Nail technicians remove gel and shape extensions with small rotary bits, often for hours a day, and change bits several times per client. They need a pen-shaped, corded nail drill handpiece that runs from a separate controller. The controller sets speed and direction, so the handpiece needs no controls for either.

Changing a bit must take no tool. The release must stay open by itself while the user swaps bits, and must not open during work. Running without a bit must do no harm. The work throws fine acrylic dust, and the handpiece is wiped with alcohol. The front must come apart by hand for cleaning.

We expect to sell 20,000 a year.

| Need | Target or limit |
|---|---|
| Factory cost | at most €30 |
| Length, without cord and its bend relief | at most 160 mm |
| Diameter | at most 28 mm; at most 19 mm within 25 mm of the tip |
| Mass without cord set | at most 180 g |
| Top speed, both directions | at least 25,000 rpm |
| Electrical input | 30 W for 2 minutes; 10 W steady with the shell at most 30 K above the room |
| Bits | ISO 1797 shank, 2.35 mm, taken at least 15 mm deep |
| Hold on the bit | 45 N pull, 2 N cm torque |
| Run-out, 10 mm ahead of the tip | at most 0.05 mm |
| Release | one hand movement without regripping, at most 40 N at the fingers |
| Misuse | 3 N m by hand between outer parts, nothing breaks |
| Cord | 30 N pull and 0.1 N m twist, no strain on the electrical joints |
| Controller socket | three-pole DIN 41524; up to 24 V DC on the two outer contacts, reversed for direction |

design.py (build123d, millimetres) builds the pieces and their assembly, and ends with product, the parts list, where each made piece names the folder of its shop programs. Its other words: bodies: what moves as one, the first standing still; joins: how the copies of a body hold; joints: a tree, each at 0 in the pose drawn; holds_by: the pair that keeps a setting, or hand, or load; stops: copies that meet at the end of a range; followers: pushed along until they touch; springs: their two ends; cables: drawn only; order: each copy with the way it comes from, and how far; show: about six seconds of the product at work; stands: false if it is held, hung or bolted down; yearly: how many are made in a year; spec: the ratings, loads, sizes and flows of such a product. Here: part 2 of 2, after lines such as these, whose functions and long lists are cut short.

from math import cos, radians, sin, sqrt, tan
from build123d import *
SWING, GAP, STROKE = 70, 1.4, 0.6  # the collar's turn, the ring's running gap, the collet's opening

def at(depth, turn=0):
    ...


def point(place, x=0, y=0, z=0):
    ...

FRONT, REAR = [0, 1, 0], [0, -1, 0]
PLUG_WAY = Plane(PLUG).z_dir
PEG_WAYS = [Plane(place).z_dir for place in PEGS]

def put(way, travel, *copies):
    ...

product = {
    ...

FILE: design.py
    "order": [  # threaded pieces are screwed in along these moves; connector, boot and plug grip are moulded in place
        {"put": ["Motor case-1"]},
        put(REAR, 35, "Motor-1", "Motor shaft-1"),
        put(FRONT, 22, "Motor screw-1", "Motor screw-2"),
        put(FRONT, 15, "Coupling-1"),
        put(FRONT, 10, "Trim ring-1"),
        {"group": "cam", "steps": [
            {"put": ["Cam housing-1"]},
            put(FRONT, 42, "Wave washer-1"),
            put(FRONT, 42, "Rear bearing inner-1", "Rear bearing outer-1"),
            put(FRONT, 34, "Roller ring-1"),
            put(PEG_WAYS[0], 8, "Roller-1"), put(PEG_WAYS[0], 10, "Peg-1"),
            put(PEG_WAYS[1], 8, "Roller-2"), put(PEG_WAYS[1], 10, "Peg-2")]},
        put(FRONT, 15, "@cam"),
        {"group": "collar", "steps": [{"put": ["Collar-1"]}, put(REAR, 20, "Set ring-1")]},
        put(FRONT, 40, "@collar"),  # before its bond sets, the collar is turned on the set ring, against the locked stop, until the marks meet
        put(FRONT, 25, "Return spring-1"),
        {"group": "head", "steps": [
            {"put": ["Spindle-1"]},
            put(FRONT, 22, "Front bearing inner-1", "Front bearing outer-1"),
            put(FRONT, 18, "Dust ring-1"),
            {"group": "chuck", "steps": [{"put": ["Drawbar-1"]}, put(FRONT, 12, "Collet-1")]},
            put(FRONT, 48, "@chuck"),  # the collet sets the drawbar's depth and turns its hole to the slot
            put(REAR, 54, "Chuck spring-1"),
            put(REAR, 35, "Stopper-1"),
            put([1, 0, 0], 12, "Cross pin-1"),
            put(FRONT, 42, "Nose-1"),
            put(REAR, 54, "Lock ring-1"),
            put(FRONT, 15, "Nose cap-1")]},
        put(FRONT, 48, "@head"),
        put(REAR, 33, "Rear ring-1"),
        put(REAR, 26, "O-ring-1"),
        {"group": "connector", "steps": [
            {"put": ["Socket-1", "Socket-2"]},
            put(FRONT, 12, "Connector-1"),
            {"group": "boot", "steps": [{"put": ["Connector cover-1", "Ferrule-1"]}, put(REAR, 10, "Cord boot-1")]},
            put(REAR, 10, "@boot")]},  # after the cores are soldered
        {"group": "plug", "steps": [
            {"put": ["Plug shell-1", "Plug insulator-1", "Plug pin-1", "Plug pin-2", "Plug pin-3"]},
            put(-PLUG_WAY, 10, "Plug shield-1"),  # along the cord, after the cores are soldered
            put(-PLUG_WAY, 30, "Plug grip-1")]},
        put(REAR, 10, "@connector"),  # with cord and plug, as a tested set
        put(PLUG_WAY, 20, "@plug"),
        put(REAR, 66, "Rear cap-1"),  # over the plug and along the cord
    ],
    "show": [
        {"move": {"twist": SWING}, "seconds": 1.5},
        {"move": {"twist": 0}, "seconds": 1.5},
        {"move": {"spin": 2160}, "seconds": 3, "steady": True},
    ],
    "stands": False,
    "spec": {"volts": 24, "watts": 35, "grams": 168,  # peak power, for intermittent use; the separate controller limits the current and trips at a stall
             "work": [{"drive": "twist", "by": "hand", "out": "open", "travel": STROKE}],
             "loads": [{"joint": "twist", "newton_metres": 3},  # a hand's full torque on the stops
                       {"joint": "spin", "newton_metres": 0.02},
                       {"on": "Collet-1", "newtons": 45, "way": FRONT, "at": point(at(0))}]},
}
